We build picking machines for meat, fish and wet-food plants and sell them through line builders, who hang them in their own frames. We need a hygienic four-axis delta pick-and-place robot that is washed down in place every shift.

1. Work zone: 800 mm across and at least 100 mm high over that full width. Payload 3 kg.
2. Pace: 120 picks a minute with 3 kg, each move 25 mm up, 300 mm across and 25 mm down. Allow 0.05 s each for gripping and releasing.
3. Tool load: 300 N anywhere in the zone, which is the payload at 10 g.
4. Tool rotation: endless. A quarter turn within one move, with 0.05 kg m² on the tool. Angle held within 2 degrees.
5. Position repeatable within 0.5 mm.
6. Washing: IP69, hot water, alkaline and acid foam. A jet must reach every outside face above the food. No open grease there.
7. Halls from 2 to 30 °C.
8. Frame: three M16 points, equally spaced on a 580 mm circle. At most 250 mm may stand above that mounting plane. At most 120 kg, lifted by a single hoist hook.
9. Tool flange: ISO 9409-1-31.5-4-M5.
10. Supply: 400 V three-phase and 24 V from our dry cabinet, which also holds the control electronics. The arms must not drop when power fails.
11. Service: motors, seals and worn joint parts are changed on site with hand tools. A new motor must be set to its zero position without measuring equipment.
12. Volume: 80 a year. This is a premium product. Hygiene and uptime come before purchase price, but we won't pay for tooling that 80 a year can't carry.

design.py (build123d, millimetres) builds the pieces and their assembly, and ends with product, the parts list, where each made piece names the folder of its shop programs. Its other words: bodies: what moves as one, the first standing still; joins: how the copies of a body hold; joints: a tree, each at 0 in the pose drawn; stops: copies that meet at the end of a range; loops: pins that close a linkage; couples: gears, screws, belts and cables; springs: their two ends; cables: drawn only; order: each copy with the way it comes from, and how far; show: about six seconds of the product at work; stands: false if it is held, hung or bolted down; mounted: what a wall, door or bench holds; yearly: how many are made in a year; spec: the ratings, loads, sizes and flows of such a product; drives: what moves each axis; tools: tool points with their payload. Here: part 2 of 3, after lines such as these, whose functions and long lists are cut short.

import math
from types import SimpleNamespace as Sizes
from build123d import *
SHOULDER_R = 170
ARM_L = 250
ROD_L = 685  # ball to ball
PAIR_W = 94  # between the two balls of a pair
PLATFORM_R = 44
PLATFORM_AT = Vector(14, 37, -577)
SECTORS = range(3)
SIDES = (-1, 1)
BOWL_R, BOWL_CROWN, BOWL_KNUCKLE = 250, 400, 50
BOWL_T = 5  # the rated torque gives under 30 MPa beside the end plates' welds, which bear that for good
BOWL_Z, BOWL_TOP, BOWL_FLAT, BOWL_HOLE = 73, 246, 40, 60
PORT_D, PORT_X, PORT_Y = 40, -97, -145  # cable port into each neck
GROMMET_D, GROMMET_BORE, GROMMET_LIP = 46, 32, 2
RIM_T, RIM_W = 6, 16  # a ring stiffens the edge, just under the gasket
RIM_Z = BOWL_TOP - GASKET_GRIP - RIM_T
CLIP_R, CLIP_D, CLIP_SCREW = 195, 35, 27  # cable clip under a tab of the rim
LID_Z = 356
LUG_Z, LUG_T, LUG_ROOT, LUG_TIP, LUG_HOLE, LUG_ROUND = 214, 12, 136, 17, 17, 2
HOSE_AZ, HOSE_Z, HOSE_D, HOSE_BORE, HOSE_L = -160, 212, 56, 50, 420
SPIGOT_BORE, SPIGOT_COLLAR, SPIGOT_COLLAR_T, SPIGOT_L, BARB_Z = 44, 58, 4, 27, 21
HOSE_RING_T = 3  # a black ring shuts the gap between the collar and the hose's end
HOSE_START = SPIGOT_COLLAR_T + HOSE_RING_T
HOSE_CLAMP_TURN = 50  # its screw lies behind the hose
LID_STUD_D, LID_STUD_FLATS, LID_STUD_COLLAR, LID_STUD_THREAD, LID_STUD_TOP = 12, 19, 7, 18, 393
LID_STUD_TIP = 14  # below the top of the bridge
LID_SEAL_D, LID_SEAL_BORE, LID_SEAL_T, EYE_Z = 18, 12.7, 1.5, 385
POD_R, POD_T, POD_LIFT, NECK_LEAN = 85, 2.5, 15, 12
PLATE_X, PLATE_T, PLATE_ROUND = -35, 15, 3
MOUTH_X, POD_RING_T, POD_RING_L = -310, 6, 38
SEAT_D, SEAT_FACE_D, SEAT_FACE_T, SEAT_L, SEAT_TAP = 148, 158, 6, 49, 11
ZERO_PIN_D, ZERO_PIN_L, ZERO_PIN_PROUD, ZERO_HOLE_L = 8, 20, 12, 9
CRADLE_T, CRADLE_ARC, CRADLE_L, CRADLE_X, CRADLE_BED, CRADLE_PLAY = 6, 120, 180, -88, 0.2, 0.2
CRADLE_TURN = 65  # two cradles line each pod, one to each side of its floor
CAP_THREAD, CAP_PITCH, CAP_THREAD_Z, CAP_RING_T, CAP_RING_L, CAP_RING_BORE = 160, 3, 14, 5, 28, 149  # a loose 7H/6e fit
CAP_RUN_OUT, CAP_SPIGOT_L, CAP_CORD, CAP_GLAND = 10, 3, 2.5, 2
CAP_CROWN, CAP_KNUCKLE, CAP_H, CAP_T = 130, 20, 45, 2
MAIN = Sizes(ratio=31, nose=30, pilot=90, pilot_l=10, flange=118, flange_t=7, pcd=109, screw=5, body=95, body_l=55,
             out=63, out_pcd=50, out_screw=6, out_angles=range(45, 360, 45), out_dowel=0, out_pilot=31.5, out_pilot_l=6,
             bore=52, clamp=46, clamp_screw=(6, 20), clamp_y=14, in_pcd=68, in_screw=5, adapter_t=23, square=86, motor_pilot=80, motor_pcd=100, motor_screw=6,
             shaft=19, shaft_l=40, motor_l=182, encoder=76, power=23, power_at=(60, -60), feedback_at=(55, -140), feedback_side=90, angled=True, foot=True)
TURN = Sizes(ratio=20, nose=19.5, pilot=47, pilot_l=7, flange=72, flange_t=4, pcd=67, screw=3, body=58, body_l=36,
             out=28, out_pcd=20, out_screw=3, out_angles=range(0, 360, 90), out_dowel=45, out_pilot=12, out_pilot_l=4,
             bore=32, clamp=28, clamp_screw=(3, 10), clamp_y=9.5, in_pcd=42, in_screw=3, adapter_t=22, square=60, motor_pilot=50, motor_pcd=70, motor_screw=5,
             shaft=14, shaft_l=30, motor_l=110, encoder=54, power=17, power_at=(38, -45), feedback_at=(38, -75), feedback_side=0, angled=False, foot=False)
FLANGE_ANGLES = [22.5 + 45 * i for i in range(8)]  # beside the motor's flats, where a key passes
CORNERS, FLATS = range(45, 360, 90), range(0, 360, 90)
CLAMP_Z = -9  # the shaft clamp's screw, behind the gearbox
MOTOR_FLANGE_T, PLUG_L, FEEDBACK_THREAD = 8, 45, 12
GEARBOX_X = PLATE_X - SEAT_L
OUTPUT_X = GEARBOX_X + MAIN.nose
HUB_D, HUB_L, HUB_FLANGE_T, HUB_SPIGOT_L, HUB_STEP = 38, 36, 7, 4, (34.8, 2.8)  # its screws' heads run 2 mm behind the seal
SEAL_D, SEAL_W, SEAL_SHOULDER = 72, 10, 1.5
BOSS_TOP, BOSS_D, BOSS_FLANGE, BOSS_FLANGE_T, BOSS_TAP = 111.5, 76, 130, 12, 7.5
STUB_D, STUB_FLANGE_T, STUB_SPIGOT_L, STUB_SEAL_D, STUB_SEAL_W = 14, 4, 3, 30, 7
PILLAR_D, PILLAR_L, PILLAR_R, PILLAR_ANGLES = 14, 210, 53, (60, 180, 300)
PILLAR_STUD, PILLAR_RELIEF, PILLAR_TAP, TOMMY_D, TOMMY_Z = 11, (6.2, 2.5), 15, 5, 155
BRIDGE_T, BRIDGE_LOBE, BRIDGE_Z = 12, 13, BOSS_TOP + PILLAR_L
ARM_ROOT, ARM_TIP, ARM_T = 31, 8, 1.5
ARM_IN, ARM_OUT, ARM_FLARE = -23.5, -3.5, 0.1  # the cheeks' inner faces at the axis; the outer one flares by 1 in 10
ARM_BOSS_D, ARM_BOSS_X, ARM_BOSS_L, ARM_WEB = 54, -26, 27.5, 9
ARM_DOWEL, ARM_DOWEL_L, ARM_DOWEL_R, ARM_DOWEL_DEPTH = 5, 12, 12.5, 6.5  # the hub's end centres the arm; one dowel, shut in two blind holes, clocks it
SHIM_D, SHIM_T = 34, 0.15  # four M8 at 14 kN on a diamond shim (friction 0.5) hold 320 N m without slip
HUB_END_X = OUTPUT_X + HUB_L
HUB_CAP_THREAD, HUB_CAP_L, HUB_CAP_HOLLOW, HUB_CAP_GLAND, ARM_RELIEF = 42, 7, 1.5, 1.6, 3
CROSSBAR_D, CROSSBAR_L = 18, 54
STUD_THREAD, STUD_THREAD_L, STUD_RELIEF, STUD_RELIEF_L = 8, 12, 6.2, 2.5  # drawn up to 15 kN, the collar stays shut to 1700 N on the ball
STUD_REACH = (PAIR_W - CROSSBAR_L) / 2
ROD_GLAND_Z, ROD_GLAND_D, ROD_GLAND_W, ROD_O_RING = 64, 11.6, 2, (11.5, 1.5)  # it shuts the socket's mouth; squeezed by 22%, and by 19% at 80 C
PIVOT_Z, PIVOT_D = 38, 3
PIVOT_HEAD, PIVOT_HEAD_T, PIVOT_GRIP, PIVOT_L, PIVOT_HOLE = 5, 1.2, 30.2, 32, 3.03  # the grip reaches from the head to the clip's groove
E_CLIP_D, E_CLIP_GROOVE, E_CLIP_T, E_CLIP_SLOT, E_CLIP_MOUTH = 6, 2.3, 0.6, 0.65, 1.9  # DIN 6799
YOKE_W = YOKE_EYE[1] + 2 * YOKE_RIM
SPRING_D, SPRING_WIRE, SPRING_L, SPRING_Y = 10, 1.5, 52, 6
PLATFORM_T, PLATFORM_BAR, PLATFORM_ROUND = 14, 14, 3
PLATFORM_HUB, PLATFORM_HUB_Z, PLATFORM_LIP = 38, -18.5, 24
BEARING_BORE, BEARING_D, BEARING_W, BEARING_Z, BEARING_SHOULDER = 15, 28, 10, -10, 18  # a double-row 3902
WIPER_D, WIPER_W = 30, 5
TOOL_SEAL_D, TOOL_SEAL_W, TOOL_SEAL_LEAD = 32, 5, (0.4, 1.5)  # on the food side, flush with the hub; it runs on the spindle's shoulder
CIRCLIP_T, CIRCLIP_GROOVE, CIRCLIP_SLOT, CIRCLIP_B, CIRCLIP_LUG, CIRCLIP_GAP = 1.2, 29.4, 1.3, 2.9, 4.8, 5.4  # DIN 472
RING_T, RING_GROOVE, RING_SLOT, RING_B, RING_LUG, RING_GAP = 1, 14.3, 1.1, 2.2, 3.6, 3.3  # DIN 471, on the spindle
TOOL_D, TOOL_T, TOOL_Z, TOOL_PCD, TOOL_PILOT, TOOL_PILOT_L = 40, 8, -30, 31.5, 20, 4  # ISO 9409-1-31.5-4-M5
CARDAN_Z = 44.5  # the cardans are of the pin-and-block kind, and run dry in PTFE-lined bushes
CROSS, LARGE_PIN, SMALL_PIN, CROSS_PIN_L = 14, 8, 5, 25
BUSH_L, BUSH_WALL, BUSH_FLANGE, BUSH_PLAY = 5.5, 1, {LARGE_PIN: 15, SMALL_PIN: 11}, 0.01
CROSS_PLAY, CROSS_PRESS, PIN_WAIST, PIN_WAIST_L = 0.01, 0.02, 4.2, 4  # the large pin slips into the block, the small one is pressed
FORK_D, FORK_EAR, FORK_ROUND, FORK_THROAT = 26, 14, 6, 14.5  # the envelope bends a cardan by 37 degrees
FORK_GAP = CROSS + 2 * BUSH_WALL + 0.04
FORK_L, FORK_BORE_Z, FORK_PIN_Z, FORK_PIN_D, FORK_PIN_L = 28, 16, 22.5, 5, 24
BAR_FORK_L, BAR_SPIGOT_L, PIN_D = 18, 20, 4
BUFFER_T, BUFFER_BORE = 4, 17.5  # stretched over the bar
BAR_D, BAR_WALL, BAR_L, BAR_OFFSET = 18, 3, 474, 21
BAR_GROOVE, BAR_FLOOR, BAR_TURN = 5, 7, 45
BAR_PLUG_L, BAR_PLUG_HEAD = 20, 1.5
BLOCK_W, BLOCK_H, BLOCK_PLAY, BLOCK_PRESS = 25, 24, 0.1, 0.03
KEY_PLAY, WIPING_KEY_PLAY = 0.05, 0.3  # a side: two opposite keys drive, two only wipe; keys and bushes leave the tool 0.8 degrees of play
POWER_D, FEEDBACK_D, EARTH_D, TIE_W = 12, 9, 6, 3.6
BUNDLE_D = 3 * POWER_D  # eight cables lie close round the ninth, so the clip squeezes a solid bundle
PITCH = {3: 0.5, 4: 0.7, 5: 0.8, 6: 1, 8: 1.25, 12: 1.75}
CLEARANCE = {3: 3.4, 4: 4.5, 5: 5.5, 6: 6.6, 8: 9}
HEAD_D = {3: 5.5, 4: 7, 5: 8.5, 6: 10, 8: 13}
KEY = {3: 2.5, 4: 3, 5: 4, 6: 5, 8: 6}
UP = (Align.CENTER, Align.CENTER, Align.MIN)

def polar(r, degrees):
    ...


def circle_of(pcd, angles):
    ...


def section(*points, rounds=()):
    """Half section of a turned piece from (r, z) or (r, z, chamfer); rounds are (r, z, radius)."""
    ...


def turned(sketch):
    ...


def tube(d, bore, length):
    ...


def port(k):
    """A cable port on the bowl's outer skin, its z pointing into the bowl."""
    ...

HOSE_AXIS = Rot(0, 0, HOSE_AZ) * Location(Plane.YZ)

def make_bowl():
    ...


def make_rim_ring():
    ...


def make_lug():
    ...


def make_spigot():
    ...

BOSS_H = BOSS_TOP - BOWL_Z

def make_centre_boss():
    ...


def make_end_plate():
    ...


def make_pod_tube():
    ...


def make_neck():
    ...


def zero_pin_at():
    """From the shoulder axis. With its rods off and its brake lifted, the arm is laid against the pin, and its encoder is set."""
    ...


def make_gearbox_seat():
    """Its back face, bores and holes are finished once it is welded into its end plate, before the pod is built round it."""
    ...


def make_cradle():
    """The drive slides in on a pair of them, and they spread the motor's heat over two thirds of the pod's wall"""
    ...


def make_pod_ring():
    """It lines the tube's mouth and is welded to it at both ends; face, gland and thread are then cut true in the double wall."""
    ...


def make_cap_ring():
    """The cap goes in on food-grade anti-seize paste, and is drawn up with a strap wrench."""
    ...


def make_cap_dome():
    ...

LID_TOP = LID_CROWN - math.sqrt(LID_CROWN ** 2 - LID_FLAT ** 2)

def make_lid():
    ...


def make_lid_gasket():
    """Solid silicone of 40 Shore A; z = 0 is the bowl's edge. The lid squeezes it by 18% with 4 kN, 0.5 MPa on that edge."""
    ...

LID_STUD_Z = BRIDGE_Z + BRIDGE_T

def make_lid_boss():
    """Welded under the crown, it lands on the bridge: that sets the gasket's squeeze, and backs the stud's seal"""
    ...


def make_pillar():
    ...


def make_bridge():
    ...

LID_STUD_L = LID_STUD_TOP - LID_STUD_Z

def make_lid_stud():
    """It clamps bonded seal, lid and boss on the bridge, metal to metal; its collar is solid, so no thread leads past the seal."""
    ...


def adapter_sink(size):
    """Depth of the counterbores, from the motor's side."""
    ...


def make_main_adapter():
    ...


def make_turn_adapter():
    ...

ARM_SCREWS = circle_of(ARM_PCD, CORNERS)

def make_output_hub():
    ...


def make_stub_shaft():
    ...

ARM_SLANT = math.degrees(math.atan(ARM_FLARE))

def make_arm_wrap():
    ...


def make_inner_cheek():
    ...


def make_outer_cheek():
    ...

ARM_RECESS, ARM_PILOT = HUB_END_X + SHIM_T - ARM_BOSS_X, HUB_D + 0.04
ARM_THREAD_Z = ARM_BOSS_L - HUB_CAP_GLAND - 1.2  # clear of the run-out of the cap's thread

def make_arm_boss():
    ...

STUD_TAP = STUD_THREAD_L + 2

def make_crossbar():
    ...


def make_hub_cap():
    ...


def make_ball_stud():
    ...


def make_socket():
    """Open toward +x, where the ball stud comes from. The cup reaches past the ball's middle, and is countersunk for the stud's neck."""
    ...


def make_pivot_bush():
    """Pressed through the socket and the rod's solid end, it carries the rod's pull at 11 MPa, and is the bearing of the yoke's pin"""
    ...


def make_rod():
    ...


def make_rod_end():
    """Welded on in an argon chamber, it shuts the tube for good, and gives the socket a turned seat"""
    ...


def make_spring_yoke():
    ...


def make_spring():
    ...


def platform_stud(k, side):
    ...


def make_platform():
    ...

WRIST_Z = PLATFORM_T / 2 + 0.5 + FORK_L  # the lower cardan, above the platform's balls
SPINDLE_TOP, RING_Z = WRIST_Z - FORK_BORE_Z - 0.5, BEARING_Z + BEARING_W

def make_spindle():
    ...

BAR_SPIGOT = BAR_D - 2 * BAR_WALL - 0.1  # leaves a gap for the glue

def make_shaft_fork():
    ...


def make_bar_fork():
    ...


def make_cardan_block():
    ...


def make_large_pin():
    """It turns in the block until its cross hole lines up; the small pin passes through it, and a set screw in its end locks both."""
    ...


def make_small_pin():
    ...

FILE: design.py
def bar_profile(play=0, key_plays=(0, 0)):
    """The two grooves on x carry the torque."""
    with BuildSketch() as profile:
        Circle(BAR_D / 2 + play)
        for angle, key_play in zip(FLATS, key_plays):
            with PolarLocations(BAR_FLOOR + play + 2, 2, start_angle=angle):
                Rectangle(4, BAR_GROOVE - 2 * key_play, mode=Mode.SUBTRACT)
    return profile.sketch


BAR_PINS = (BAR_SPIGOT_L / 2, BAR_L - BLOCK_H / 2)


def make_sliding_bar():
    with BuildPart() as bar:
        extrude(bar_profile(), amount=BAR_L)
        Hole(BAR_D / 2 - BAR_WALL, BAR_L)
        with Locations(*[Pos(0, 0, z) * Rot(0, 0, -BAR_TURN) * Rot(90, 0, 0) for z in BAR_PINS]):
            Hole(PIN_D / 2, BAR_D)
    return bar.part


def bar_plug_section():
    return section((0, -BAR_PLUG_L), (BAR_SPIGOT / 2, -BAR_PLUG_L, 0.8), (BAR_SPIGOT / 2, 0), (BAR_FLOOR, 0), (BAR_FLOOR, BAR_PLUG_HEAD, 0.8), (0, BAR_PLUG_HEAD))


def make_bar_plug():
    """Glued in, it shuts the bar's end, and the block's pin runs through solid metal"""
    with BuildPart() as bar_plug:
        revolve(bar_plug_section(), Axis.Z)
        with Locations(Pos(0, 0, -BLOCK_H / 2) * Rot(90, 0, 0)):
            Hole(PIN_D / 2)
    return bar_plug.part


def block_bores():
    """The tight bore for the block's own bar, and the sliding one for the other bar."""
    return Rot(0, 0, BAR_TURN) * bar_profile(-BLOCK_PRESS), Rot(0, 0, -BAR_TURN) * bar_profile(BLOCK_PLAY, (KEY_PLAY, WIPING_KEY_PLAY))


def make_guide_block():
    """Flush with its own bar's end at z = 0, it slides on the other one at +x. That bar centres itself between the two driving keys, and runs free with a degree's error between their grooves."""
    own, other = block_bores()
    with BuildPart() as block:
        with BuildSketch():
            with Locations((BAR_OFFSET / 2, 0)):
                SlotCenterToCenter(BAR_OFFSET, BLOCK_W)
            add([own, Pos(BAR_OFFSET, 0) * other], mode=Mode.SUBTRACT)
        extrude(amount=-BLOCK_H)
        with Locations(Pos(0, 0, -BLOCK_H / 2) * Rot(90, 0, 0)):
            Hole(PIN_D / 2)
    return block.part


# ---- Bought units
def gearbox_case(size):
    """z = 0 is the flange's face; the output is toward +z."""
    bore = size.out / 2 + 0.2
    with BuildPart() as case:
        revolve(section((bore, size.nose - 4), (size.pilot / 2 - 1, size.nose - 4, 0.5), (size.pilot / 2 - 1, size.pilot_l), (size.pilot / 2, size.pilot_l, 0.5), (size.pilot / 2, 0),
                        (size.flange / 2, 0, 0.5), (size.flange / 2, -size.flange_t, 0.5), (size.body / 2, -size.flange_t), (size.body / 2, -size.body_l, 2),
                        (size.bore / 2, -size.body_l), (size.bore / 2, -size.body_l - 3, 0.4), (size.clamp / 2 + 0.1, -size.body_l - 3),
                        (size.clamp / 2 + 0.1, -size.body_l / 2), (bore, -size.body_l / 2)), Axis.Z)
        with Locations(*circle_of(size.pcd, FLANGE_ANGLES)):
            Hole(CLEARANCE[size.screw] / 2, size.flange_t)
        with Locations(*[Pos(x, y, -size.body_l) for x, y in circle_of(size.in_pcd, FLATS)]):
            Cylinder(size.in_screw / 2, 12, align=UP, mode=Mode.SUBTRACT)
    return case.part


def gearbox_output(size):
    with BuildPart() as carrier:
        revolve(section((0, 0.2 - size.body_l / 2), (size.out / 2, 0.2 - size.body_l / 2), (size.out / 2, size.nose, 0.5), (size.out_pilot / 2, size.nose, 0.4),
                        (size.out_pilot / 2, size.nose - size.out_pilot_l), (0, size.nose - size.out_pilot_l)), Axis.Z)
        with Locations((0, 0, size.nose)):
            with Locations(*circle_of(size.out_pcd, size.out_angles)):
                Hole(size.out_screw / 2, 2 * size.out_screw + 1)
            with Locations(polar(size.out_pcd / 2, size.out_dowel)):
                Hole(size.out_screw / 2, size.out_screw + 1)
    return carrier.part


def clamp_screw(size):
    return Pos(size.clamp_screw[0], size.clamp_y, CLAMP_Z - size.body_l) * Rot(0, 90, 0)


def gearbox_input(size):
    """The sun gear's clamping hub."""
    back = -size.body_l - size.adapter_t
    with BuildPart() as hub:
        revolve(section((0, -size.body_l / 2), (size.clamp / 2, -size.body_l / 2), (size.clamp / 2, back + 7, 0.5), (size.shaft / 2, back + 7, 0.5),
                        (size.shaft / 2, back + size.shaft_l + 1), (0, back + size.shaft_l + 1)), Axis.Z)
        with Locations((0, size.clamp / 4, back + 7)):
            Box(1.5, size.clamp / 2, size.shaft_l - 7, align=UP, mode=Mode.SUBTRACT)
        d = size.clamp_screw[0]
        with Locations(clamp_screw(size)):
            Hole(d / 2, size.clamp)
            Hole(CLEARANCE[d] / 2, d)
            Cylinder(HEAD_D[d] / 2 + 0.25, size.clamp, align=UP, mode=Mode.SUBTRACT)
    return hub.part


def motor_sockets(size):
    """Thread and place of the power and feedback sockets; each place's z is the way its cable leaves. A shoulder's feedback socket is on the motor's outer side, 8 mm clear of the cap's ring."""
    turn = Rot(0, 0, 0) if size.angled else Rot(-90, 0, 0)
    return [(size.power, Pos(0, *size.power_at) * turn), (FEEDBACK_THREAD, Rot(0, 0, size.feedback_side) * Pos(0, *size.feedback_at) * turn)]


def motor_case(size):
    """z = 0 is the flange's face; the shaft is toward +z."""
    bolts, body_l = circle_of(size.motor_pcd, CORNERS), size.motor_l - 25
    with BuildPart() as case:
        with BuildSketch():
            RectangleRounded(size.square, size.square, 4)
        extrude(amount=-body_l)
        with BuildSketch(Plane.XY.offset(-MOTOR_FLANGE_T)):  # room for the screws and their key
            with Locations(*circle_of(size.motor_pcd + 8, CORNERS)):
                RectangleRounded(HEAD_D[size.motor_screw] + 9, HEAD_D[size.motor_screw] + 9, HEAD_D[size.motor_screw] / 2 + 1.5)
        extrude(amount=-body_l, mode=Mode.SUBTRACT)
        revolve(section((0, -size.motor_l), (size.encoder / 2, -size.motor_l, 4), (size.encoder / 2, -body_l), (0, -body_l)), Axis.Z)
        revolve(section((0, 0), (size.motor_pilot / 2, 0), (size.motor_pilot / 2, 3, 0.4), (0, 3)), Axis.Z)
        with Locations(*bolts):
            Hole(CLEARANCE[size.motor_screw] / 2, MOTOR_FLANGE_T)
        with Locations((0, 0, 3)):
            Hole(size.shaft / 2 + 0.05, body_l - 10)
        for (d, place), (y, z), side in zip(motor_sockets(size), (size.power_at, size.feedback_at), (0, size.feedback_side)):
            with Locations(place):
                Cylinder(d / 2, 20)
            with Locations(Rot(0, 0, side) * Pos(0, size.square / 2, z - (d / 2 + 3) * size.angled)):
                Box(d + 3, y - size.square / 2 + (d / 2 + 1.5 if size.angled else -1), d + 3, align=(Align.CENTER, Align.MIN, Align.CENTER))
    return case.part


def motor_shaft(size):
    return turned(section((0, 38.2 - size.motor_l), (size.shaft / 2, 38.2 - size.motor_l), (size.shaft / 2, size.shaft_l, 0.8), (0, size.shaft_l)))


def plug(thread):
    r = thread / 2
    return turned(section((r, 0), (r + 1.5, 0, 0.5), (r + 1.5, 18, 0.5), (r + 0.5, 18), (r + 0.5, 21), (r + 1.5, 21), (r + 1.5, PLUG_L - 10), (r - 1, PLUG_L), (0, PLUG_L), (0, 10), (r, 10)))


def lip_seal(shaft, d, width):
    """The wet side lies on z = 0. Both lips point to it, so water and jets press them shut."""
    r, root = shaft / 2, shaft / 2 + 0.4 * width
    lip = ((0.4, 0.45), (0, 0.2), (0, 0), (0.1, 0), (0.1, 0.15), (0.4, 0.3))  # in widths, from the shaft and from the lip's edge
    return turned(section((root, 0), (d / 2, 0, 0.3), (d / 2, width, 0.3), (root, width), *[(r + x * width, (edge + z) * width) for edge in (0.5, 0.05) for x, z in lip]))


def flanged_bush(bore):
    """The flange seats on z = 0, and the body goes down."""
    r, seat, flange = (bore + BUSH_PLAY) / 2, bore / 2 + BUSH_WALL, BUSH_FLANGE[bore] / 2
    return turned(section((r, BUSH_WALL - BUSH_L), (seat, BUSH_WALL - BUSH_L, 0.3), (seat, 0), (flange, 0), (flange, BUSH_WALL), (r, BUSH_WALL, 0.4)))


def make_friction_shim():
    with BuildPart() as shim:
        with BuildSketch():
            Circle(SHIM_D / 2)
            with Locations(*ARM_SCREWS):
                Circle(CLEARANCE[8] / 2, mode=Mode.SUBTRACT)
            with Locations((ARM_DOWEL_R, 0)):
                Circle(ARM_DOWEL / 2 + 0.1, mode=Mode.SUBTRACT)
        extrude(amount=SHIM_T)
    return shim.part


def o_ring(bore, cord):
    with BuildPart() as ring:
        Torus((bore + cord) / 2, cord / 2)
    return ring.part


def cap_screw(d, length):
    with BuildPart() as screw:
        revolve(section((0, -length), (d / 2, -length, 0.1 * d), (d / 2, 0), (HEAD_D[d] / 2, 0), (HEAD_D[d] / 2, d, 0.1 * d), (0, d)), Axis.Z)
        with BuildSketch(Plane.XY.offset(d)):
            RegularPolygon(KEY[d] / 2, 6, major_radius=False)
        extrude(amount=-0.55 * d, mode=Mode.SUBTRACT)
    return screw.part


def nut(d, flats, height):
    with BuildPart() as piece:
        with BuildSketch():
            RegularPolygon(flats / 2, 6, major_radius=False)
        extrude(amount=height)
        revolve(section((d / 2, 0), (0.58 * flats, 0, 0.08 * flats), (0.58 * flats, height, 0.08 * flats), (d / 2, height)), Axis.Z, mode=Mode.INTERSECT)
    return piece.part


def dowel(d, length):
    return turned(section((0, 0), (d / 2, 0, 0.1 * d), (d / 2, length, 0.1 * d), (0, length)))


def grooved_pin(d, length):
    """Three grooves run along it; the ridges beside them are left off"""
    with BuildPart() as pin:
        revolve(section((0, -length / 2), (d / 2, -length / 2, 0.1 * d), (d / 2, length / 2, 0.1 * d), (0, length / 2)), Axis.Z)
        with PolarLocations(d / 2, 3):
            Box(0.2 * d, 0.08 * d, length, mode=Mode.SUBTRACT)
    return pin.part


def spring_pin(d, length):
    """Its slot lies on x, in the line of the load."""
    bore, end = 0.3 * d, length / 2
    with BuildPart() as pin:
        revolve(section((bore, -end), (d / 2, -end, 0.1 * d), (d / 2, end, 0.1 * d), (bore, end)), Axis.Z)
        with Locations((d / 2, 0)):
            Box(d, 0.12 * d, length, mode=Mode.SUBTRACT)
    return pin.part


def make_pivot_pin():
    """It slips through yoke and bush up to its head, and an E-clip keeps it there, so nothing squeezes the yoke."""
    r, head, groove = PIVOT_D / 2, PIVOT_HEAD / 2, E_CLIP_GROOVE / 2
    return turned(section((0, -PIVOT_HEAD_T), (head, -PIVOT_HEAD_T, 0.3), (head, 0), (r, 0), (r, PIVOT_GRIP), (groove, PIVOT_GRIP), (groove, PIVOT_GRIP + E_CLIP_SLOT),
                          (r, PIVOT_GRIP + E_CLIP_SLOT), (r, PIVOT_L, 0.3), (0, PIVOT_L)))


def make_e_clip():
    """Its mouth opens toward +x."""
    with BuildPart() as clip:
        with BuildSketch():
            Circle(E_CLIP_D / 2)
            Circle(E_CLIP_GROOVE / 2, mode=Mode.SUBTRACT)
            Rectangle(E_CLIP_D, E_CLIP_MOUTH, align=(Align.MIN, Align.CENTER), mode=Mode.SUBTRACT)
        extrude(amount=E_CLIP_T)
    return clip.part


def make_set_screw():  # ISO 4026 M4 x 8
    with BuildPart() as screw:
        revolve(section((0, -8), (2, -8, 0.48), (2, 0), (0, 0)), Axis.Z)
        with BuildSketch():
            RegularPolygon(1, 6, major_radius=False)
        extrude(amount=-2.5, mode=Mode.SUBTRACT)
    return screw.part


def make_lock_nut():  # ISO 7040 M6
    with BuildPart() as piece:
        add(nut(6, 10, 5.2))
        revolve(section((3, 5.2), (4.7, 5.2), (4.7, 7, 0.7), (3, 7)), Axis.Z)
    return piece.part


def make_circlip():
    outer = CIRCLIP_GROOVE / 2
    with BuildPart() as ring:
        with BuildSketch():
            Circle(outer)
            with Locations((0, -0.2 * CIRCLIP_B)):
                Circle(outer - 0.8 * CIRCLIP_B, mode=Mode.SUBTRACT)
            with Locations((0, -outer)):
                Rectangle(CIRCLIP_GAP + 8, 2 * CIRCLIP_LUG)
                Rectangle(CIRCLIP_GAP, 2 * CIRCLIP_LUG, mode=Mode.SUBTRACT)
            Circle(outer, mode=Mode.INTERSECT)
            with Locations(*[(s * (CIRCLIP_GAP / 2 + 2), 3.3 - outer) for s in SIDES]):  # for the pliers
                Circle(1, mode=Mode.SUBTRACT)
        extrude(amount=CIRCLIP_T)
    return ring.part


def make_spindle_circlip():
    inner = RING_GROOVE / 2
    with BuildPart() as ring:
        with BuildSketch():
            with Locations((0, 0.2 * RING_B)):
                Circle(inner + 0.8 * RING_B)
            Rectangle(RING_GAP + 6.8, inner + RING_LUG, align=(Align.CENTER, Align.MAX))
            Circle(inner + RING_LUG, mode=Mode.INTERSECT)
            Circle(inner, mode=Mode.SUBTRACT)
            Rectangle(RING_GAP, RING_GROOVE, align=(Align.CENTER, Align.MAX), mode=Mode.SUBTRACT)
            with Locations(*[(s * (RING_GAP / 2 + 1.7), -inner - 1.3) for s in SIDES]):  # for the pliers
                Circle(0.85, mode=Mode.SUBTRACT)
        extrude(amount=RING_T)
    return ring.part


def make_grommet():
    """z = 0 is the bowl's outer skin at the port's middle."""
    low = BOWL_CROWN - math.sqrt(BOWL_CROWN ** 2 - (PORT_D / 2) ** 2)
    high, bore, rim = low + BOWL_T, GROMMET_BORE / 2, GROMMET_D / 2
    return turned(section((bore, low - GROMMET_LIP, 0.8), (rim, low - GROMMET_LIP, 0.8), (rim, low), (PORT_D / 2, low), (PORT_D / 2, high), (rim, high),
                          (rim, high + GROMMET_LIP, 0.8), (bore, high + GROMMET_LIP, 0.8)))


def make_eye_nut():  # DIN 582 M8
    with BuildPart() as eye:
        with Locations(Pos(0, 0, 18) * Rot(90, 0, 0)):
            Torus(14, 4)
        split(bisect_by=Plane.XY.offset(4))
        Cone(10, 8, 8.5, align=UP)
        Hole(4, 10)
    return eye.part


def make_hose_clamp():
    with BuildPart() as clamp:
        add(tube(HOSE_D + 0.6, HOSE_D - 1, 12))  # drawn up: it squeezes the hose's wall by a sixth
        with Locations(Pos(0, HOSE_D / 2 + 4.3, 6) * Rot(0, 90, 0)):
            Cylinder(4.2, 18)
        with BuildSketch(Plane.YZ.offset(9)):
            with Locations((HOSE_D / 2 + 4.3, 6)):
                RegularPolygon(3.5, 6, major_radius=False)
        extrude(amount=5)
    return clamp.part


def make_cable_tie():
    r = BUNDLE_D / 2
    with BuildPart() as tie:
        add(tube(2 * r + 2.4, 2 * r, TIE_W))
        with Locations((0, r + 2.5, TIE_W / 2)):
            Box(6, 4.6, 6)
    return tie.part


CLIP_LINER, CLIP_T = 1.8, 1
CLIP_AXIS = CLIP_D / 2 + CLIP_LINER + CLIP_T


def make_clip_band():
    """The legs lie on z = 0, the bundle runs along y."""
    with BuildPart() as band:
        with BuildSketch(Plane.XZ):
            with Locations((0, CLIP_AXIS)):
                Circle(CLIP_AXIS)
            Rectangle(CLIP_SCREW + 7.5, 2 * CLIP_T, align=Align.MIN)
            with Locations((0, CLIP_AXIS)):
                Circle(CLIP_AXIS - CLIP_T, mode=Mode.SUBTRACT)
        extrude(amount=7.5, both=True)
        with Locations((CLIP_SCREW, 0)):
            Hole(3.2, 5)
    return band.part


def make_ring_terminal():
    with BuildPart() as terminal:
        with BuildSketch():
            Circle(6)
            with Locations((7, 0)):
                Rectangle(14, 4.8)
            Circle(3.2, mode=Mode.SUBTRACT)
        extrude(amount=1)
        with BuildSketch(Plane.YZ.offset(13)):
            with Locations((0, 2.8)):
                Circle(3.35)
        extrude(amount=13.5)
    return terminal.part


def make_lock_washer():  # DIN 6797 A 6.4
    with BuildPart() as washer:
        with BuildSketch():
            Circle(5.5)
            Circle(3.2, mode=Mode.SUBTRACT)
            with PolarLocations(5.5, 8):
                Rectangle(2, 1.8, mode=Mode.SUBTRACT)
        extrude(amount=0.7)
    return washer.part


# ---- Places
HEAD = Pos(0, 0, -PLATFORM_AT.Z - TOOL_Z)  # the robot hangs, with its tool flange at z = 0
PLATFORM = HEAD * Pos(PLATFORM_AT)
BOWL = HEAD * Pos(0, 0, BOWL_Z)
INSIDE = HEAD * Rot(0, 0, HOSE_AZ)  # x points to the hose
HOSE = HEAD * HOSE_AXIS * Pos(0, HOSE_Z, BOWL_R)
CLIP = INSIDE * Pos(CLIP_R, 0, RIM_Z) * Location(Plane((0, 0, 0), (0, 1, 0), (0, 0, -1)))
TURN_CASE = INSIDE * Pos(0, 0, BOSS_TOP) * Rot(0, 0, -90) * Rot(0, 180, 0)
TURN_OUT = HEAD * Pos(0, 0, BOSS_TOP) * Rot(0, 180, 0)
FLIP = Rot(180, 0, 0)


def at(place, x=0, y=0, z=0):
    return (place * Pos(x, y, z)).position


def way(place, x=0, y=0, z=1):
    return at(place, x, y, z) - place.position


def frame(origin, x, z):
    return Location(Plane(origin, x_dir=x, z_dir=z))


def shoulder(k, x=0):
    """z along the shoulder axis, y up, x toward the centre line."""
    return HEAD * Rot(0, 0, 120 * k) * frame((x, -SHOULDER_R, 0), (0, 1, 0), (1, 0, 0))


def pod(k, x):
    return shoulder(k, x) * Pos(0, POD_LIFT) * Rot(0, 0, -NECK_LEAN)


def arm_angle(k, platform=PLATFORM_AT):
    """Degrees below the horizontal, for the platform's place."""
    p = platform.rotate(Axis.Z, -120 * k)
    out = -p.Y + PLATFORM_R - SHOULDER_R
    far = math.hypot(out, p.Z)
    return math.degrees(math.atan2(-p.Z, out) - math.acos((ARM_L ** 2 + far ** 2 - ROD_L ** 2 + p.X ** 2) / (2 * ARM_L * far)))


def arm(k, x=0):
    return shoulder(k, x) * Rot(0, 0, arm_angle(k))


def ball(k, side, end):
    """End 0 is the elbow, end 1 the platform."""
    if end == 0:
        return at(arm(k, side * PAIR_W / 2), -ARM_L)
    return at(PLATFORM * Rot(0, 0, 120 * k), side * PAIR_W / 2, -PLATFORM_R)


def inward(k, side):
    return way(shoulder(k)) * -side


def socket_place(k, side, end):
    along = (ball(k, side, 1 - end) - ball(k, side, end)).normalized()
    return frame(ball(k, side, end), inward(k, side) - along * along.dot(inward(k, side)), along)


def yoke_place(k, side, end):
    socket = socket_place(k, side, end)
    return frame(at(socket, z=PIVOT_Z), inward(k, side), inward(k, side).cross(way(socket, 0, 1, 0)))


def pivot_place(k, side, end):
    """On the yoke's outer side, under the pin's head; z runs along the pin."""
    return yoke_place(k, side, end) * Rot(90, 0, 0) * Pos(0, 0, -YOKE_W / 2)


def cradle_place(k, side):
    return shoulder(k, CRADLE_X) * Pos(0, POD_LIFT) * Rot(0, 0, side * CRADLE_TURN)


def spring_place(k, end, side):
    return yoke_place(k, -1, end) * Pos((PAIR_W - SPRING_L) / 2, side * SPRING_Y) * Rot(0, 90, 0)


def adapter_place(size, case):
    return case * Pos(0, 0, -size.body_l)


def motor_place(size, case):
    return case * Pos(0, 0, -size.body_l - size.adapter_t)


def ring_of(place, pcd, angles, z, turn=Location()):
    return [place * Pos(x, y, z) * turn for x, y in circle_of(pcd, angles)]


# The two bars lie BAR_OFFSET apart, each in line with its own cardan; both bar forks are in phase.
CARDANS = (at(HEAD, z=CARDAN_Z), at(PLATFORM, z=WRIST_Z))
SPAN = CARDANS[1] - CARDANS[0]
ASIDE = Vector(0, *polar(1, math.degrees(math.atan2(SPAN.Z, SPAN.Y) + math.acos(BAR_OFFSET / math.hypot(SPAN.Y, SPAN.Z)))))
SHAFT_L = math.sqrt(SPAN.length ** 2 - BAR_OFFSET ** 2)
ALONG = (SPAN - ASIDE * BAR_OFFSET) / SHAFT_L
SHAFT_FORKS = (Pos(CARDANS[0]), Pos(CARDANS[1]) * FLIP)
BAR_FORKS = (frame(CARDANS[0], ASIDE, ALONG), frame(CARDANS[1], -ASIDE, -ALONG))
CROSSES = [frame(centre, (1, 0, 0), Vector(1, 0, 0).cross(ASIDE)) for centre in CARDANS]
BAR_END = BAR_FORK_L + BAR_L
SLIDE_IN = BAR_END + BUFFER_T + BAR_FORK_L - SHAFT_L
SLIDE_OUT = 2 * (BAR_END - BLOCK_H) - SHAFT_L
EARS = [Rot(0, -90 * side, 0) * Pos(0, 0, -FORK_GAP / 2) for side in SIDES]  # in a fork; z points into its gap

MAIN_CASES = [shoulder(k, GEARBOX_X) for k in SECTORS]
BALLS = [(k, side, end) for k in SECTORS for side in SIDES for end in (0, 1)]
RODS = [(k, side) for k in SECTORS for side in SIDES]
LINKS = [(k, end) for k in SECTORS for end in (0, 1)]
ACROSS = Rot(90, 0, 0)
TIE_AT = (270, 298)  # along the hose
TWIST, SAG = 0.45, 3  # of the bundle in the hose: degrees a millimetre, and how far it lies under the middle

if __name__ == "__main__":
    lug, end_plate, seat, pod_tube, neck, pod_ring = make_lug(), make_end_plate(), make_gearbox_seat(), make_pod_tube(), make_neck(), make_pod_ring()
    cap_ring, cap_dome, pillar, main_adapter, hub = make_cap_ring(), make_cap_dome(), make_pillar(), make_main_adapter(), make_output_hub()
    arm_boss, wrap, inner_cheek, outer_cheek, crossbar, hub_cap = make_arm_boss(), make_arm_wrap(), make_inner_cheek(), make_outer_cheek(), make_crossbar(), make_hub_cap()
    stud, socket, rod, yoke, spring = make_ball_stud(), make_socket(), make_rod(), make_spring_yoke(), make_spring()
    shaft_fork, bar_fork, cardan_block, bar, guide = make_shaft_fork(), make_bar_fork(), make_cardan_block(), make_sliding_bar(), make_guide_block()
    main_case, main_out, main_in, main_motor, main_shaft = gearbox_case(MAIN), gearbox_output(MAIN), gearbox_input(MAIN), motor_case(MAIN), motor_shaft(MAIN)
    power_plug, feedback_plug, main_seal, cable_tie = plug(MAIN.power), plug(FEEDBACK_THREAD), lip_seal(HUB_D, SEAL_D, SEAL_W), make_cable_tie()
    m3x10, m3x20, m5x16, m5x20, m6x16, m6x20, m8x20, m8x25 = (cap_screw(*size) for size in ((3, 10), (3, 20), (5, 16), (5, 20), (6, 16), (6, 20), (8, 20), (8, 25)))
    cradle, pivot_bush, bar_plug, shim, buffer = make_cradle(), make_pivot_bush(), make_bar_plug(), make_friction_shim(), tube(FORK_D, BUFFER_BORE, BUFFER_T)
    rod_end, rod_seal, pivot, e_clip, zero_pin = make_rod_end(), o_ring(*ROD_O_RING), make_pivot_pin(), make_e_clip(), dowel(ZERO_PIN_D, ZERO_PIN_L)
    hub_dowel, arm_dowel, large_bush, small_bush = dowel(6, 12), dowel(ARM_DOWEL, ARM_DOWEL_L), flanged_bush(LARGE_PIN), flanged_bush(SMALL_PIN)
    fork_pin, bar_pin, block_pin = spring_pin(FORK_PIN_D, FORK_PIN_L), grooved_pin(PIN_D, 16), grooved_pin(PIN_D, 24)

    cap_seal, hub_seal, hub_cap_seal = o_ring(CAP_THREAD, CAP_CORD), o_ring(34, 2), o_ring(HUB_CAP_THREAD, 2)
    large_pin, small_pin, set_screw, grommet = make_large_pin(), make_small_pin(), make_set_screw(), make_grommet()
    units = [(MAIN, case) for case in MAIN_CASES] + [(TURN, TURN_CASE)]

    assembly = Compound(children=[
        BOWL * make_bowl(),  # Bowl-1
        INSIDE * Pos(0, 0, RIM_Z) * make_rim_ring(),  # Rim ring-1
        *[HEAD * Rot(0, 0, 120 * k) * Pos(0, 0, LUG_Z) * lug for k in SECTORS],  # Mounting lug
        HOSE * make_spigot(),  # Hose spigot-1
        INSIDE * Pos(0, 0, BOWL_Z) * make_centre_boss(),  # Centre boss-1
        *[pod(k, PLATE_X - PLATE_T) * end_plate for k in SECTORS],  # End plate
        *[shoulder(k, PLATE_X) * Pos(0, POD_LIFT) * seat for k in SECTORS],  # Gearbox seat
        *[pod(k, PLATE_X - PLATE_T) * pod_tube for k in SECTORS],  # Pod tube
        *[pod(k, PLATE_X - PLATE_T) * Rot(-90, 0, 0) * neck for k in SECTORS],  # Neck
        *[pod(k, MOUTH_X) * pod_ring for k in SECTORS],  # Pod ring
        *[shoulder(k, PLATE_X + SEAT_FACE_T + ZERO_PIN_PROUD - ZERO_PIN_L) * Pos(zero_pin_at()) * zero_pin for k in SECTORS],  # Zero pin
        *[cradle_place(k, side) * cradle for k in SECTORS for side in SIDES],  # Motor cradle
        *[pod(k, MOUTH_X) * cap_ring for k in SECTORS],  # Cap ring
        *[pod(k, MOUTH_X - CAP_RING_T - CAP_H) * cap_dome for k in SECTORS],  # Cap dome
        *[pod(k, MOUTH_X + CAP_GLAND / 2) * cap_seal for k in SECTORS],  # Pod O-ring
        HEAD * Pos(0, 0, LID_Z) * FLIP * make_lid(),  # Lid-1
        HEAD * Pos(0, 0, LID_STUD_Z) * make_lid_boss(),  # Lid boss-1
        HEAD * Pos(0, 0, BOWL_TOP) * make_lid_gasket(),  # Lid gasket-1
        *[place * pillar for place in ring_of(INSIDE, 2 * PILLAR_R, PILLAR_ANGLES, BOSS_TOP)],  # Pillar
        INSIDE * Pos(0, 0, BRIDGE_Z) * make_bridge(),  # Bridge-1
        *[place * m8x25 for place in ring_of(INSIDE, 2 * PILLAR_R, PILLAR_ANGLES, LID_STUD_Z)],  # Bridge screw
        HEAD * Pos(0, 0, LID_STUD_Z) * make_lid_stud(),  # Lid stud-1
        HEAD * Pos(0, 0, LID_Z - LID_TOP) * tube(LID_SEAL_D, LID_SEAL_BORE, LID_SEAL_T),  # Sealing washer-1
        HEAD * Pos(0, 0, EYE_Z - 6.8) * nut(8, 13, 6.8),  # Jam nut-1
        HEAD * Pos(0, 0, EYE_Z) * make_eye_nut(),  # Eye nut-1
        HOSE * Pos(0, 0, SPIGOT_COLLAR_T) * tube(SPIGOT_COLLAR, HOSE_BORE, HOSE_RING_T),  # Hose ring-1
        HOSE * Pos(0, 0, HOSE_START) * tube(HOSE_D, HOSE_BORE, HOSE_L),  # Hose-1
        HOSE * Pos(0, 0, HOSE_START + 1) * Rot(0, 0, HOSE_CLAMP_TURN) * make_hose_clamp(),  # Hose clamp-1
        *[HOSE * Pos(0, -SAG, z - TIE_W / 2) * cable_tie for z in TIE_AT],  # Cable tie
        CLIP * make_clip_band(),  # Cable clip-1
        CLIP * Pos(0, 7.5, CLIP_AXIS) * ACROSS * tube(CLIP_D + 2 * CLIP_LINER, CLIP_D, 15),  # Clip liner-1
        CLIP * Pos(CLIP_SCREW, 0, -RIM_T) * FLIP * m6x16,  # Clip screw-1
        CLIP * Pos(CLIP_SCREW, 0, 2 * CLIP_T) * make_lock_nut(),  # Clip nut-1
        *[BOWL * port(k) * grommet for k in SECTORS],  # Grommet
        INSIDE * Pos(PILLAR_R, 0, BOSS_TOP) * make_ring_terminal(),  # Earth terminal-1
        INSIDE * Pos(PILLAR_R, 0, BOSS_TOP + 1) * make_lock_washer(),  # Earth washer-1
        INSIDE * Pos(PILLAR_R, 0, BOSS_TOP + 1.7) * cap_screw(6, 12),  # Earth screw-1

        *[shoulder(k, PLATE_X + SEAT_FACE_T) * FLIP * main_seal for k in SECTORS],  # Shoulder seal
        *[case * main_case for case in MAIN_CASES],  # Main gearbox
        *[arm(k, GEARBOX_X) * main_out for k in SECTORS],  # Main gearbox output
        *[case * main_in for case in MAIN_CASES],  # Main gearbox input
        *[case * clamp_screw(MAIN) * m6x20 for case in MAIN_CASES],  # Main clamp screw
        *[place * m5x16 for case in MAIN_CASES for place in ring_of(case, MAIN.pcd, FLANGE_ANGLES, -MAIN.flange_t, FLIP)],  # Main gearbox screw
        *[adapter_place(MAIN, case) * main_adapter for case in MAIN_CASES],  # Main adapter
        *[place * m5x20 for case in MAIN_CASES for place in ring_of(motor_place(MAIN, case), MAIN.in_pcd, FLATS, adapter_sink(MAIN), FLIP)],  # Main adapter screw
        *[motor_place(MAIN, case) * main_motor for case in MAIN_CASES],  # Main motor
        *[motor_place(MAIN, case) * main_shaft for case in MAIN_CASES],  # Main motor shaft
        *[place * m6x20 for case in MAIN_CASES for place in ring_of(motor_place(MAIN, case), MAIN.motor_pcd, CORNERS, -MOTOR_FLANGE_T, FLIP)],  # Main motor screw
        *[motor_place(MAIN, case) * motor_sockets(MAIN)[0][1] * power_plug for case in MAIN_CASES],  # Main power plug
        *[motor_place(size, case) * motor_sockets(size)[1][1] * feedback_plug for size, case in units],  # Feedback plug
        *[arm(k, OUTPUT_X) * hub for k in SECTORS],  # Output hub
        *[place * m6x16 for k in SECTORS for place in ring_of(arm(k, OUTPUT_X), MAIN.out_pcd, MAIN.out_angles, HUB_FLANGE_T)],  # Hub screw
        *[arm(k, OUTPUT_X - 7) * Pos(polar(MAIN.out_pcd / 2, MAIN.out_dowel)) * hub_dowel for k in SECTORS],  # Hub dowel

        BOWL * lip_seal(STUB_D, STUB_SEAL_D, STUB_SEAL_W),  # Stub seal-1
        TURN_CASE * gearbox_case(TURN),  # Rotary gearbox-1
        TURN_OUT * gearbox_output(TURN),  # Rotary gearbox output-1
        TURN_CASE * gearbox_input(TURN),  # Rotary gearbox input-1
        TURN_CASE * clamp_screw(TURN) * m3x10,  # Rotary clamp screw-1
        *[place * m3x10 for place in ring_of(TURN_CASE, TURN.pcd, FLANGE_ANGLES, -TURN.flange_t, FLIP)],  # Rotary gearbox screw
        adapter_place(TURN, TURN_CASE) * make_turn_adapter(),  # Rotary adapter-1
        *[place * m3x20 for place in ring_of(motor_place(TURN, TURN_CASE), TURN.in_pcd, FLATS, adapter_sink(TURN), FLIP)],  # Rotary adapter screw
        motor_place(TURN, TURN_CASE) * motor_case(TURN),  # Rotary motor-1
        motor_place(TURN, TURN_CASE) * motor_shaft(TURN),  # Rotary motor shaft-1
        *[place * m5x20 for place in ring_of(motor_place(TURN, TURN_CASE), TURN.motor_pcd, CORNERS, -MOTOR_FLANGE_T, FLIP)],  # Rotary motor screw
        motor_place(TURN, TURN_CASE) * motor_sockets(TURN)[0][1] * plug(TURN.power),  # Rotary power plug-1
        TURN_OUT * Pos(0, 0, TURN.nose) * make_stub_shaft(),  # Stub shaft-1
        *[place * m3x10 for place in ring_of(TURN_OUT, TURN.out_pcd, TURN.out_angles, TURN.nose + STUB_FLANGE_T)],  # Stub screw
        TURN_OUT * Pos(*polar(TURN.out_pcd / 2, TURN.out_dowel), TURN.nose - 4) * dowel(3, 8),  # Stub dowel-1

        *[arm(k, ARM_BOSS_X) * arm_boss for k in SECTORS],  # Arm boss
        *[arm(k, ARM_IN) * wrap for k in SECTORS],  # Arm wrap
        *[arm(k, ARM_IN - ARM_T) * inner_cheek for k in SECTORS],  # Inner cheek
        *[arm(k, ARM_OUT) * Rot(0, ARM_SLANT, 0) * outer_cheek for k in SECTORS],  # Outer cheek
        *[arm(k) * Pos(-ARM_L, 0) * crossbar for k in SECTORS],  # Crossbar
        *[arm(k, HUB_END_X) * shim for k in SECTORS],  # Friction shim
        *[arm(k, HUB_END_X + SHIM_T + ARM_WEB) * Pos(spot) * m8x20 for k in SECTORS for spot in ARM_SCREWS],  # Arm screw
        *[arm(k, HUB_END_X - ARM_DOWEL_L / 2) * Pos(ARM_DOWEL_R, 0) * arm_dowel for k in SECTORS],  # Arm dowel
        *[arm(k, HUB_END_X - HUB_STEP[1] / 2) * hub_seal for k in SECTORS],  # Hub O-ring
        *[arm(k, ARM_BOSS_X + ARM_BOSS_L) * hub_cap for k in SECTORS],  # Hub cap
        *[arm(k, ARM_BOSS_X + ARM_BOSS_L - HUB_CAP_GLAND / 2) * hub_cap_seal for k in SECTORS],  # Hub cap O-ring

        *[frame(ball(k, side, end), way(shoulder(k), 1, 0, 0), inward(k, side)) * stud for k, side, end in BALLS],  # Ball stud
        *[socket_place(*spot) * socket for spot in BALLS],  # Socket
        *[socket_place(k, side, 0) * rod for k, side in RODS],  # Rod
        *[socket_place(*spot) * rod_end for spot in BALLS],  # Rod end
        *[socket_place(*spot) * Pos(0, 0, ROD_GLAND_Z) * rod_seal for spot in BALLS],  # Rod O-ring
        *[socket_place(*spot) * Pos(0, 0, PIVOT_Z) * ACROSS * pivot_bush for spot in BALLS],  # Pivot bush
        *[pivot_place(*spot) * pivot for spot in BALLS],  # Pivot pin
        *[pivot_place(*spot) * Pos(0, 0, PIVOT_GRIP) * e_clip for spot in BALLS],  # Pivot clip
        *[yoke_place(*spot) * yoke for spot in BALLS],  # Spring yoke
        *[spring_place(k, end, side) * spring for k, end in LINKS for side in SIDES],  # Spring

        PLATFORM * make_platform(),  # Platform-1
        PLATFORM * Pos(0, 0, BEARING_Z) * tube(BEARING_D, 20.1, BEARING_W),  # Bearing outer ring-1
        PLATFORM * Pos(0, 0, BEARING_Z) * tube(20, BEARING_BORE, BEARING_W),  # Bearing inner ring-1
        PLATFORM * Pos(0, 0, BEARING_Z - CIRCLIP_T) * make_circlip(),  # Circlip-1
        PLATFORM * Pos(0, 0, PLATFORM_T / 2) * FLIP * lip_seal(STUB_D, WIPER_D, WIPER_W),  # Spindle seal-1
        PLATFORM * Pos(0, 0, PLATFORM_HUB_Z) * lip_seal(BEARING_SHOULDER, TOOL_SEAL_D, TOOL_SEAL_W),  # Tool seal-1
        PLATFORM * make_spindle(),  # Tool spindle-1
        PLATFORM * Pos(0, 0, RING_Z) * make_spindle_circlip(),  # Spindle circlip-1
        *[place * shaft_fork for place in SHAFT_FORKS],  # Shaft fork
        *[place * Pos(0, 0, FORK_PIN_Z) * ACROSS * fork_pin for place in SHAFT_FORKS],  # Fork pin
        *[place * cardan_block for place in CROSSES],  # Cardan block
        *[place * bar_fork for place in BAR_FORKS],  # Bar fork
        *[place * ear * large_bush for place in SHAFT_FORKS for ear in EARS],  # Large cardan bush
        *[place * ear * small_bush for place in BAR_FORKS for ear in EARS],  # Small cardan bush
        *[place * Rot(0, 90, 0) * large_pin for place in CROSSES],  # Large cardan pin
        *[place * ACROSS * small_pin for place in CROSSES],  # Small cardan pin
        *[place * Rot(0, 90, 0) * Pos(0, 0, PIN_WAIST / 2 + 8) * set_screw for place in CROSSES],  # Cardan set screw
        *[place * Pos(0, 0, BAR_FORK_L) * Rot(0, 0, BAR_TURN) * bar for place in BAR_FORKS],  # Sliding bar
        *[place * Pos(0, 0, BAR_FORK_L) * buffer for place in BAR_FORKS],  # Shaft buffer
        *[place * Pos(0, 0, BAR_END) * bar_plug for place in BAR_FORKS],  # Bar plug
        *[place * Pos(0, 0, BAR_FORK_L + BAR_PINS[0]) * ACROSS * bar_pin for place in BAR_FORKS],  # Bar pin
        *[place * Pos(0, 0, BAR_END) * guide for place in BAR_FORKS],  # Guide block
        *[place * Pos(0, 0, BAR_FORK_L + BAR_PINS[1]) * ACROSS * block_pin for place in BAR_FORKS],  # Block pin
    ])


# ---- The product
def n(name, *numbers):
    return [f"{name}-{i}" for i in numbers]


def of(name, k, each=1):
    """The copies of a piece that belong to sector (or rod, or link) k."""
    return n(name, *range(k * each + 1, (k + 1) * each + 1))


def one(name, k):
    return f"{name}-{k + 1}"


def thread(male, d, pitch, place, length, start=0):
    return {"male": male, "d": d, "pitch": pitch, "from": at(place, z=start), "to": at(place, z=start + length)}


def made(folder, finish="satin stainless steel", material="stainless steel 316", **more):
    return {"folder": folder, "material": material, "finish": finish, **more}


def stainless(name, **more):
    return {"bought": name, "material": "stainless steel 316", "finish": "stainless steel", **more}


def rubber(name, finish="black rubber", material="rubber EPDM"):
    return {"bought": name, "material": material, "finish": finish}


def plug_entry(name, d, grams):
    return {"bought": name, "material": "zinc", "finish": "nickel", "grams": grams, "threads": [thread(False, d, 1, Location(), 10)]}


def drive_entries(name, size, gearbox, motor, grams):
    def holes(d, pcd, angles, z, depth):
        return [thread(False, d, PITCH[d], place, depth) for place in ring_of(Location(), pcd, angles, z)]

    clamp, reach = size.clamp_screw
    steel = {"material": "alloy steel 42CrMo4", "finish": "steel"}
    return {
        f"{name} gearbox": {"bought": gearbox, **steel, "grams": grams[0], "threads": holes(size.in_screw, size.in_pcd, FLATS, -size.body_l, 12)},
        f"{name} gearbox output": {"bought": gearbox, **steel, "grams": grams[1], "threads": holes(size.out_screw, size.out_pcd, size.out_angles, size.nose, -2 * size.out_screw - 1)},
        f"{name} gearbox input": {"bought": gearbox, **steel, "grams": grams[2],
                                  "threads": [thread(False, clamp, PITCH[clamp], clamp_screw(size), clamp + 0.75 - reach, -clamp - 0.75)]},
        f"{name} motor": {"bought": motor, "material": "aluminium 6061-T6", "finish": "black paint", "grams": grams[3],
                          "threads": [thread(True, d, 1, place, 10) for d, place in motor_sockets(size)]},
        f"{name} motor shaft": {"bought": motor, **steel, "grams": grams[4]},
    }


MIRROR = "mirror-polished stainless steel"
HARDENED = "stainless steel 420"
pieces = {
    "Bowl": made("bowl"), "Rim ring": made("rim_ring"), "Mounting lug": made("mounting_lug"), "Hose spigot": made("hose_spigot"),
    "Centre boss": made("centre_boss", threads=[thread(False, 8, 1.25, place, -BOSS_FLANGE_T) for place in ring_of(Location(), 2 * PILLAR_R, PILLAR_ANGLES, BOSS_H)]),
    "End plate": made("end_plate"), "Gearbox seat": made("gearbox_seat", MIRROR), "Pod tube": made("pod_tube"), "Neck": made("neck"),
    "Pod ring": made("pod_ring", threads=[thread(False, CAP_THREAD, CAP_PITCH, Location(), CAP_RING_L - CAP_THREAD_Z, CAP_THREAD_Z)]),
    "Motor cradle": made("motor_cradle", "aluminium", "aluminium 5052-H32"),
    "Cap ring": made("cap_ring", MIRROR, threads=[thread(True, CAP_THREAD, CAP_PITCH, Location(), CAP_RING_L - CAP_RUN_OUT, CAP_RUN_OUT)]),
    "Cap dome": made("cap_dome", MIRROR), "Lid": made("lid", MIRROR), "Lid boss": made("lid_boss"), "Lid gasket": made("lid_gasket", "black rubber", "silicone"),
    "Lid stud": made("lid_stud", "stainless steel", threads=[thread(True, LID_STUD_D, PITCH[LID_STUD_D], Location(), LID_STUD_THREAD, -LID_STUD_TIP),
                                                             thread(True, 8, 1.25, Location(), -LID_STUD_THREAD, LID_STUD_L)]),
    "Pillar": made("pillar", threads=[thread(True, 8, 1.25, Location(), PILLAR_RELIEF[1] - PILLAR_STUD, -PILLAR_RELIEF[1])]),
    "Bridge": made("bridge", threads=[thread(False, LID_STUD_D, PITCH[LID_STUD_D], Location(), BRIDGE_T)]),
    "Main adapter": made("main_adapter", "aluminium", "aluminium 6061-T6"), "Rotary adapter": made("rotary_adapter", "aluminium", "aluminium 6061-T6"),
    "Output hub": made("output_hub", "stainless steel", HARDENED), "Stub shaft": made("stub_shaft", "stainless steel", HARDENED),
    "Arm boss": made("arm_boss", MIRROR, threads=[thread(False, HUB_CAP_THREAD, 1, Location(), ARM_RECESS + ARM_WEB + ARM_RELIEF - ARM_THREAD_Z, ARM_THREAD_Z)]),
    "Arm wrap": made("arm_wrap", MIRROR), "Inner cheek": made("inner_cheek", MIRROR), "Outer cheek": made("outer_cheek", MIRROR),
    "Crossbar": made("crossbar", MIRROR, threads=[thread(False, STUD_THREAD, PITCH[STUD_THREAD], Location(), -s * STUD_TAP, s * CROSSBAR_L / 2) for s in SIDES]),
    "Hub cap": made("hub_cap", "black plastic", "acetal (POM)", threads=[thread(True, HUB_CAP_THREAD, 1, Location(), HUB_CAP_GLAND - HUB_CAP_L, -HUB_CAP_GLAND)]),
    "Ball stud": made("ball_stud", MIRROR, HARDENED, threads=[thread(True, STUD_THREAD, PITCH[STUD_THREAD], Location(), STUD_THREAD_L - STUD_RELIEF_L, STUD_REACH + STUD_RELIEF_L)]),
    "Socket": made("socket", "black plastic", "acetal (POM)"), "Rod": made("rod", "titanium", "titanium grade 2"),
    "Rod end": made("rod_end", "titanium", "titanium grade 2"),
    "Pivot bush": made("pivot_bush", "black plastic", "acetal (POM)"),
    "Spring yoke": made("spring_yoke", "stainless steel"), "Spring": made("spring", "stainless steel", "stainless spring steel 301"),
    "Platform": made("platform", "stainless steel", threads=[thread(False, STUD_THREAD, PITCH[STUD_THREAD], platform_stud(k, s), -STUD_TAP) for k, s in RODS]),
    "Tool spindle": made("tool_spindle", "stainless steel", HARDENED), "Shaft fork": made("shaft_fork", "stainless steel"), "Bar fork": made("bar_fork", "stainless steel"),
    "Large cardan pin": made("large_cardan_pin", "stainless steel", HARDENED), "Small cardan pin": made("small_cardan_pin", "stainless steel", HARDENED),
    "Cardan block": made("cardan_block", "stainless steel"), "Sliding bar": made("sliding_bar", "titanium", "titanium grade 2"),
    "Guide block": made("guide_block", "white plastic", "acetal (POM)"), "Bar plug": made("bar_plug", "stainless steel"),

    **drive_entries("Main", MAIN, "planetary flange gearbox, size 90, 31:1, 140 N m rated, 250 N m accelerating, 420 N m in an emergency stop, 3 arcmin",
                    "AC servo motor 400 V 1.9 kW, 6 N m at 3000 rpm, 18 N m peak, 6000 rpm at most, with 24 V brake, multiturn encoder and thermal protector (PTC)", (3750, 1500, 450, 5050, 450)),
    **drive_entries("Rotary", TURN, "planetary flange gearbox, size 47, 20:1, 20 N m",
                    "AC servo motor 400 V 200 W, 0.64 N m at 3000 rpm, 1.9 N m peak, 6000 rpm at most, with multiturn encoder and thermal protector (PTC)", (700, 170, 120, 1150, 120)),
    "Main power plug": plug_entry("keyed M23 power plug, 8 pins, 630 V 20 A", MAIN.power, 95),
    "Rotary power plug": plug_entry("keyed M17 power plug, 7 pins, 630 V 9 A", TURN.power, 50),
    "Feedback plug": plug_entry("keyed M12 encoder plug, 8 pins, 30 V 2 A", FEEDBACK_THREAD, 25),
    **{name: rubber(f"wash-down shaft seal {size}, food-grade FKM, two PTFE-faced lips toward the wet side, dry running, 10 bar", finish, "rubber FKM") for name, size, finish in (
        ("Shoulder seal", "38 x 72 x 10", "blue rubber"), ("Stub seal", "14 x 30 x 7", "blue rubber"), ("Spindle seal", "14 x 30 x 5", "black rubber"),
        ("Tool seal", "18 x 32 x 5", "black rubber"))},
    "Pod O-ring": rubber("ORING 160x2.5"), "Hub O-ring": rubber("ORING 34x2"), "Hub cap O-ring": rubber("ORING 42x2"), "Rod O-ring": rubber("ORING 11.5x1.5"),
    "Shaft buffer": rubber("rubber washer 17.5 x 26 x 4, food-grade EPDM, 70 Shore A"),
    "Friction shim": {"bought": "diamond-coated friction shim, 34 x 0.15, static friction 0.5", "material": "spring steel", "finish": "nickel"},
    "Large cardan bush": stainless("flanged composite bush 8 x 10 x 5.5, flange 15, stainless back, PTFE lining"),
    "Small cardan bush": stainless("flanged composite bush 5 x 7 x 5.5, flange 11, stainless back, PTFE lining"),
    "Sealing washer": stainless("bonded seal M12, 12.7 x 18 x 1.5, stainless steel and EPDM"),
    "Grommet": rubber("rubber grommet for a 40 mm hole, 40 x 32, 5 mm panel"),
    "Hose": rubber("clear food-grade hose 50 x 56", "clear", "silicone"),  # it runs on to the dry cabinet; only its first length is drawn
    "Hose ring": rubber("flat rubber ring 50 x 58 x 3, food-grade EPDM, 70 Shore A"),
    "Hose clamp": stainless("worm-drive hose clamp DIN 3017, 40 to 60 x 12, W5"),
    "Cable tie": {"bought": "cable tie 3.6 x 140, nylon, 180 N", "material": "PA6", "finish": "black plastic", "flexible": True},
    "Cable clip": stainless("P-clip 35 mm, band 15 wide, rubber-lined, M6"), "Clip liner": rubber("P-clip 35 mm, band 15 wide, rubber-lined, M6"),
    "Earth terminal": {"bought": "insulated cable lug DIN 46237, M6, 6 mm2", "material": "copper", "finish": "tin"},
    "Earth washer": stainless("toothed lock washer DIN 6797 A 6.4, A4"),
    "Eye nut": stainless("eye nut DIN 582 M8, 140 kg, A4", threads=[thread(False, 8, 1.25, Location(), 8.5)]),
    **{f"Bearing {ring} ring": stainless("double-row angular contact ball bearing 3902-2RS, 15 x 28 x 10, stainless, food grease", material="stainless steel 420", grams=grams)
       for ring, grams in (("outer", 16), ("inner", 8))},
    "Circlip": stainless("bore circlip DIN 472 28 x 1.2, groove 29.4 x 1.3, stainless", material="stainless steel 420"),
    "Spindle circlip": stainless("shaft circlip DIN 471 15 x 1, groove 14.3 x 1.1, stainless", material="stainless steel 420"),
    "Fork pin": stainless("slotted spring pin ISO 8752 5 x 24, heavy duty, stainless", material="stainless spring steel 301"),
    "Bar pin": stainless("grooved pin ISO 8740 4 x 16, stainless"),
    "Block pin": stainless("grooved pin ISO 8740 4 x 24, stainless"), "Zero pin": stainless("ISO2338 8x20"),
    "Pivot pin": stainless("headed clevis pin with groove, 3 h9 x 32, head 5 x 1.2, groove 2.3 x 0.65 for an E-clip, A4"),
    "Pivot clip": stainless("DIN6799 2.3", material="stainless spring steel 301"),
    # The ball studs, and all screws but the earth screw, go in with a medium thread locker.
    **{name: stainless(size) for name, size in {
        "Jam nut": "ISO4032 M8", "Clip nut": "ISO7040 M6", "Clip screw": "ISO4762 M6x16", "Earth screw": "ISO4762 M6x12",
        "Bridge screw": "ISO4762 M8x25", "Cardan set screw": "ISO4026 M4x8"}.items()},
    # The drives' fasteners stand dry behind the seals: cap screws of class 12.9 and hardened dowels.
    **{name: {"bought": size, "material": "alloy steel 42CrMo4", "finish": "blackened steel"} for name, size in {
        "Main gearbox screw": "ISO4762 M5x16", "Main adapter screw": "ISO4762 M5x20", "Main motor screw": "ISO4762 M6x20",
        "Main clamp screw": "ISO4762 M6x20", "Rotary clamp screw": "ISO4762 M3x10",
        "Hub screw": "ISO4762 M6x16", "Arm screw": "ISO4762 M8x20", "Rotary gearbox screw": "ISO4762 M3x10", "Rotary adapter screw": "ISO4762 M3x20",
        "Rotary motor screw": "ISO4762 M5x20", "Stub screw": "ISO4762 M3x10", "Hub dowel": "hardened dowel pin 6 m6 x 12, steel, ISO 8734",
        "Arm dowel": "hardened dowel pin 5 m6 x 12, steel, ISO 8734", "Stub dowel": "hardened dowel pin 3 m6 x 8, steel, ISO 8734"}.items()},
}


def ball_no(k, side, end):
    return BALLS.index((k, side, end))


def rod_name(k, side):
    return f"rod {k + 1}{'a' if side < 0 else 'b'}"


def link_name(k, end):
    return f"{('elbow', 'platform')[end]} springs {k + 1}"


bodies = {"body": ["Bowl-1"], "platform": ["Platform-1", "Spindle seal-1", "Tool seal-1", "Bearing outer ring-1", "Circlip-1", *[one("Ball stud", ball_no(k, s, 1)) for k, s in RODS]]}
joins = [["Bowl-1", name, "weld"] for name in ("Rim ring-1", "Hose spigot-1", "Centre boss-1")]  # all welds: TIG, continuous, blended
joins += [["Lid boss-1", "Lid-1", "weld"], ["Hose-1", "Hose spigot-1", "clamp"], ["Hose clamp-1", "Hose-1", "clamp"], ["Stub seal-1", "Centre boss-1", "press"],
          ["Stub dowel-1", "Rotary gearbox output-1", "press"], ["Rotary motor shaft-1", "Rotary gearbox input-1", "clamp"], ["Spindle seal-1", "Platform-1", "press"],
          ["Bearing outer ring-1", "Platform-1", "press"], ["Bearing inner ring-1", "Tool spindle-1", "press"], ["Circlip-1", "Platform-1", "snap"],
          ["Spindle circlip-1", "Tool spindle-1", "snap"], ["Tool seal-1", "Platform-1", "press"]]
joints, loops, couples, drives, springs = [], [], [], [], []
MAIN_SPEED, TURN_SPEED = 6000 * 6 / MAIN.ratio, 5200 * 6 / TURN.ratio
MAIN_PEAK = 200  # N m; the drives limit it, to spare gearboxes and rods. The payload at 10 g asks 185 at the envelope's rim
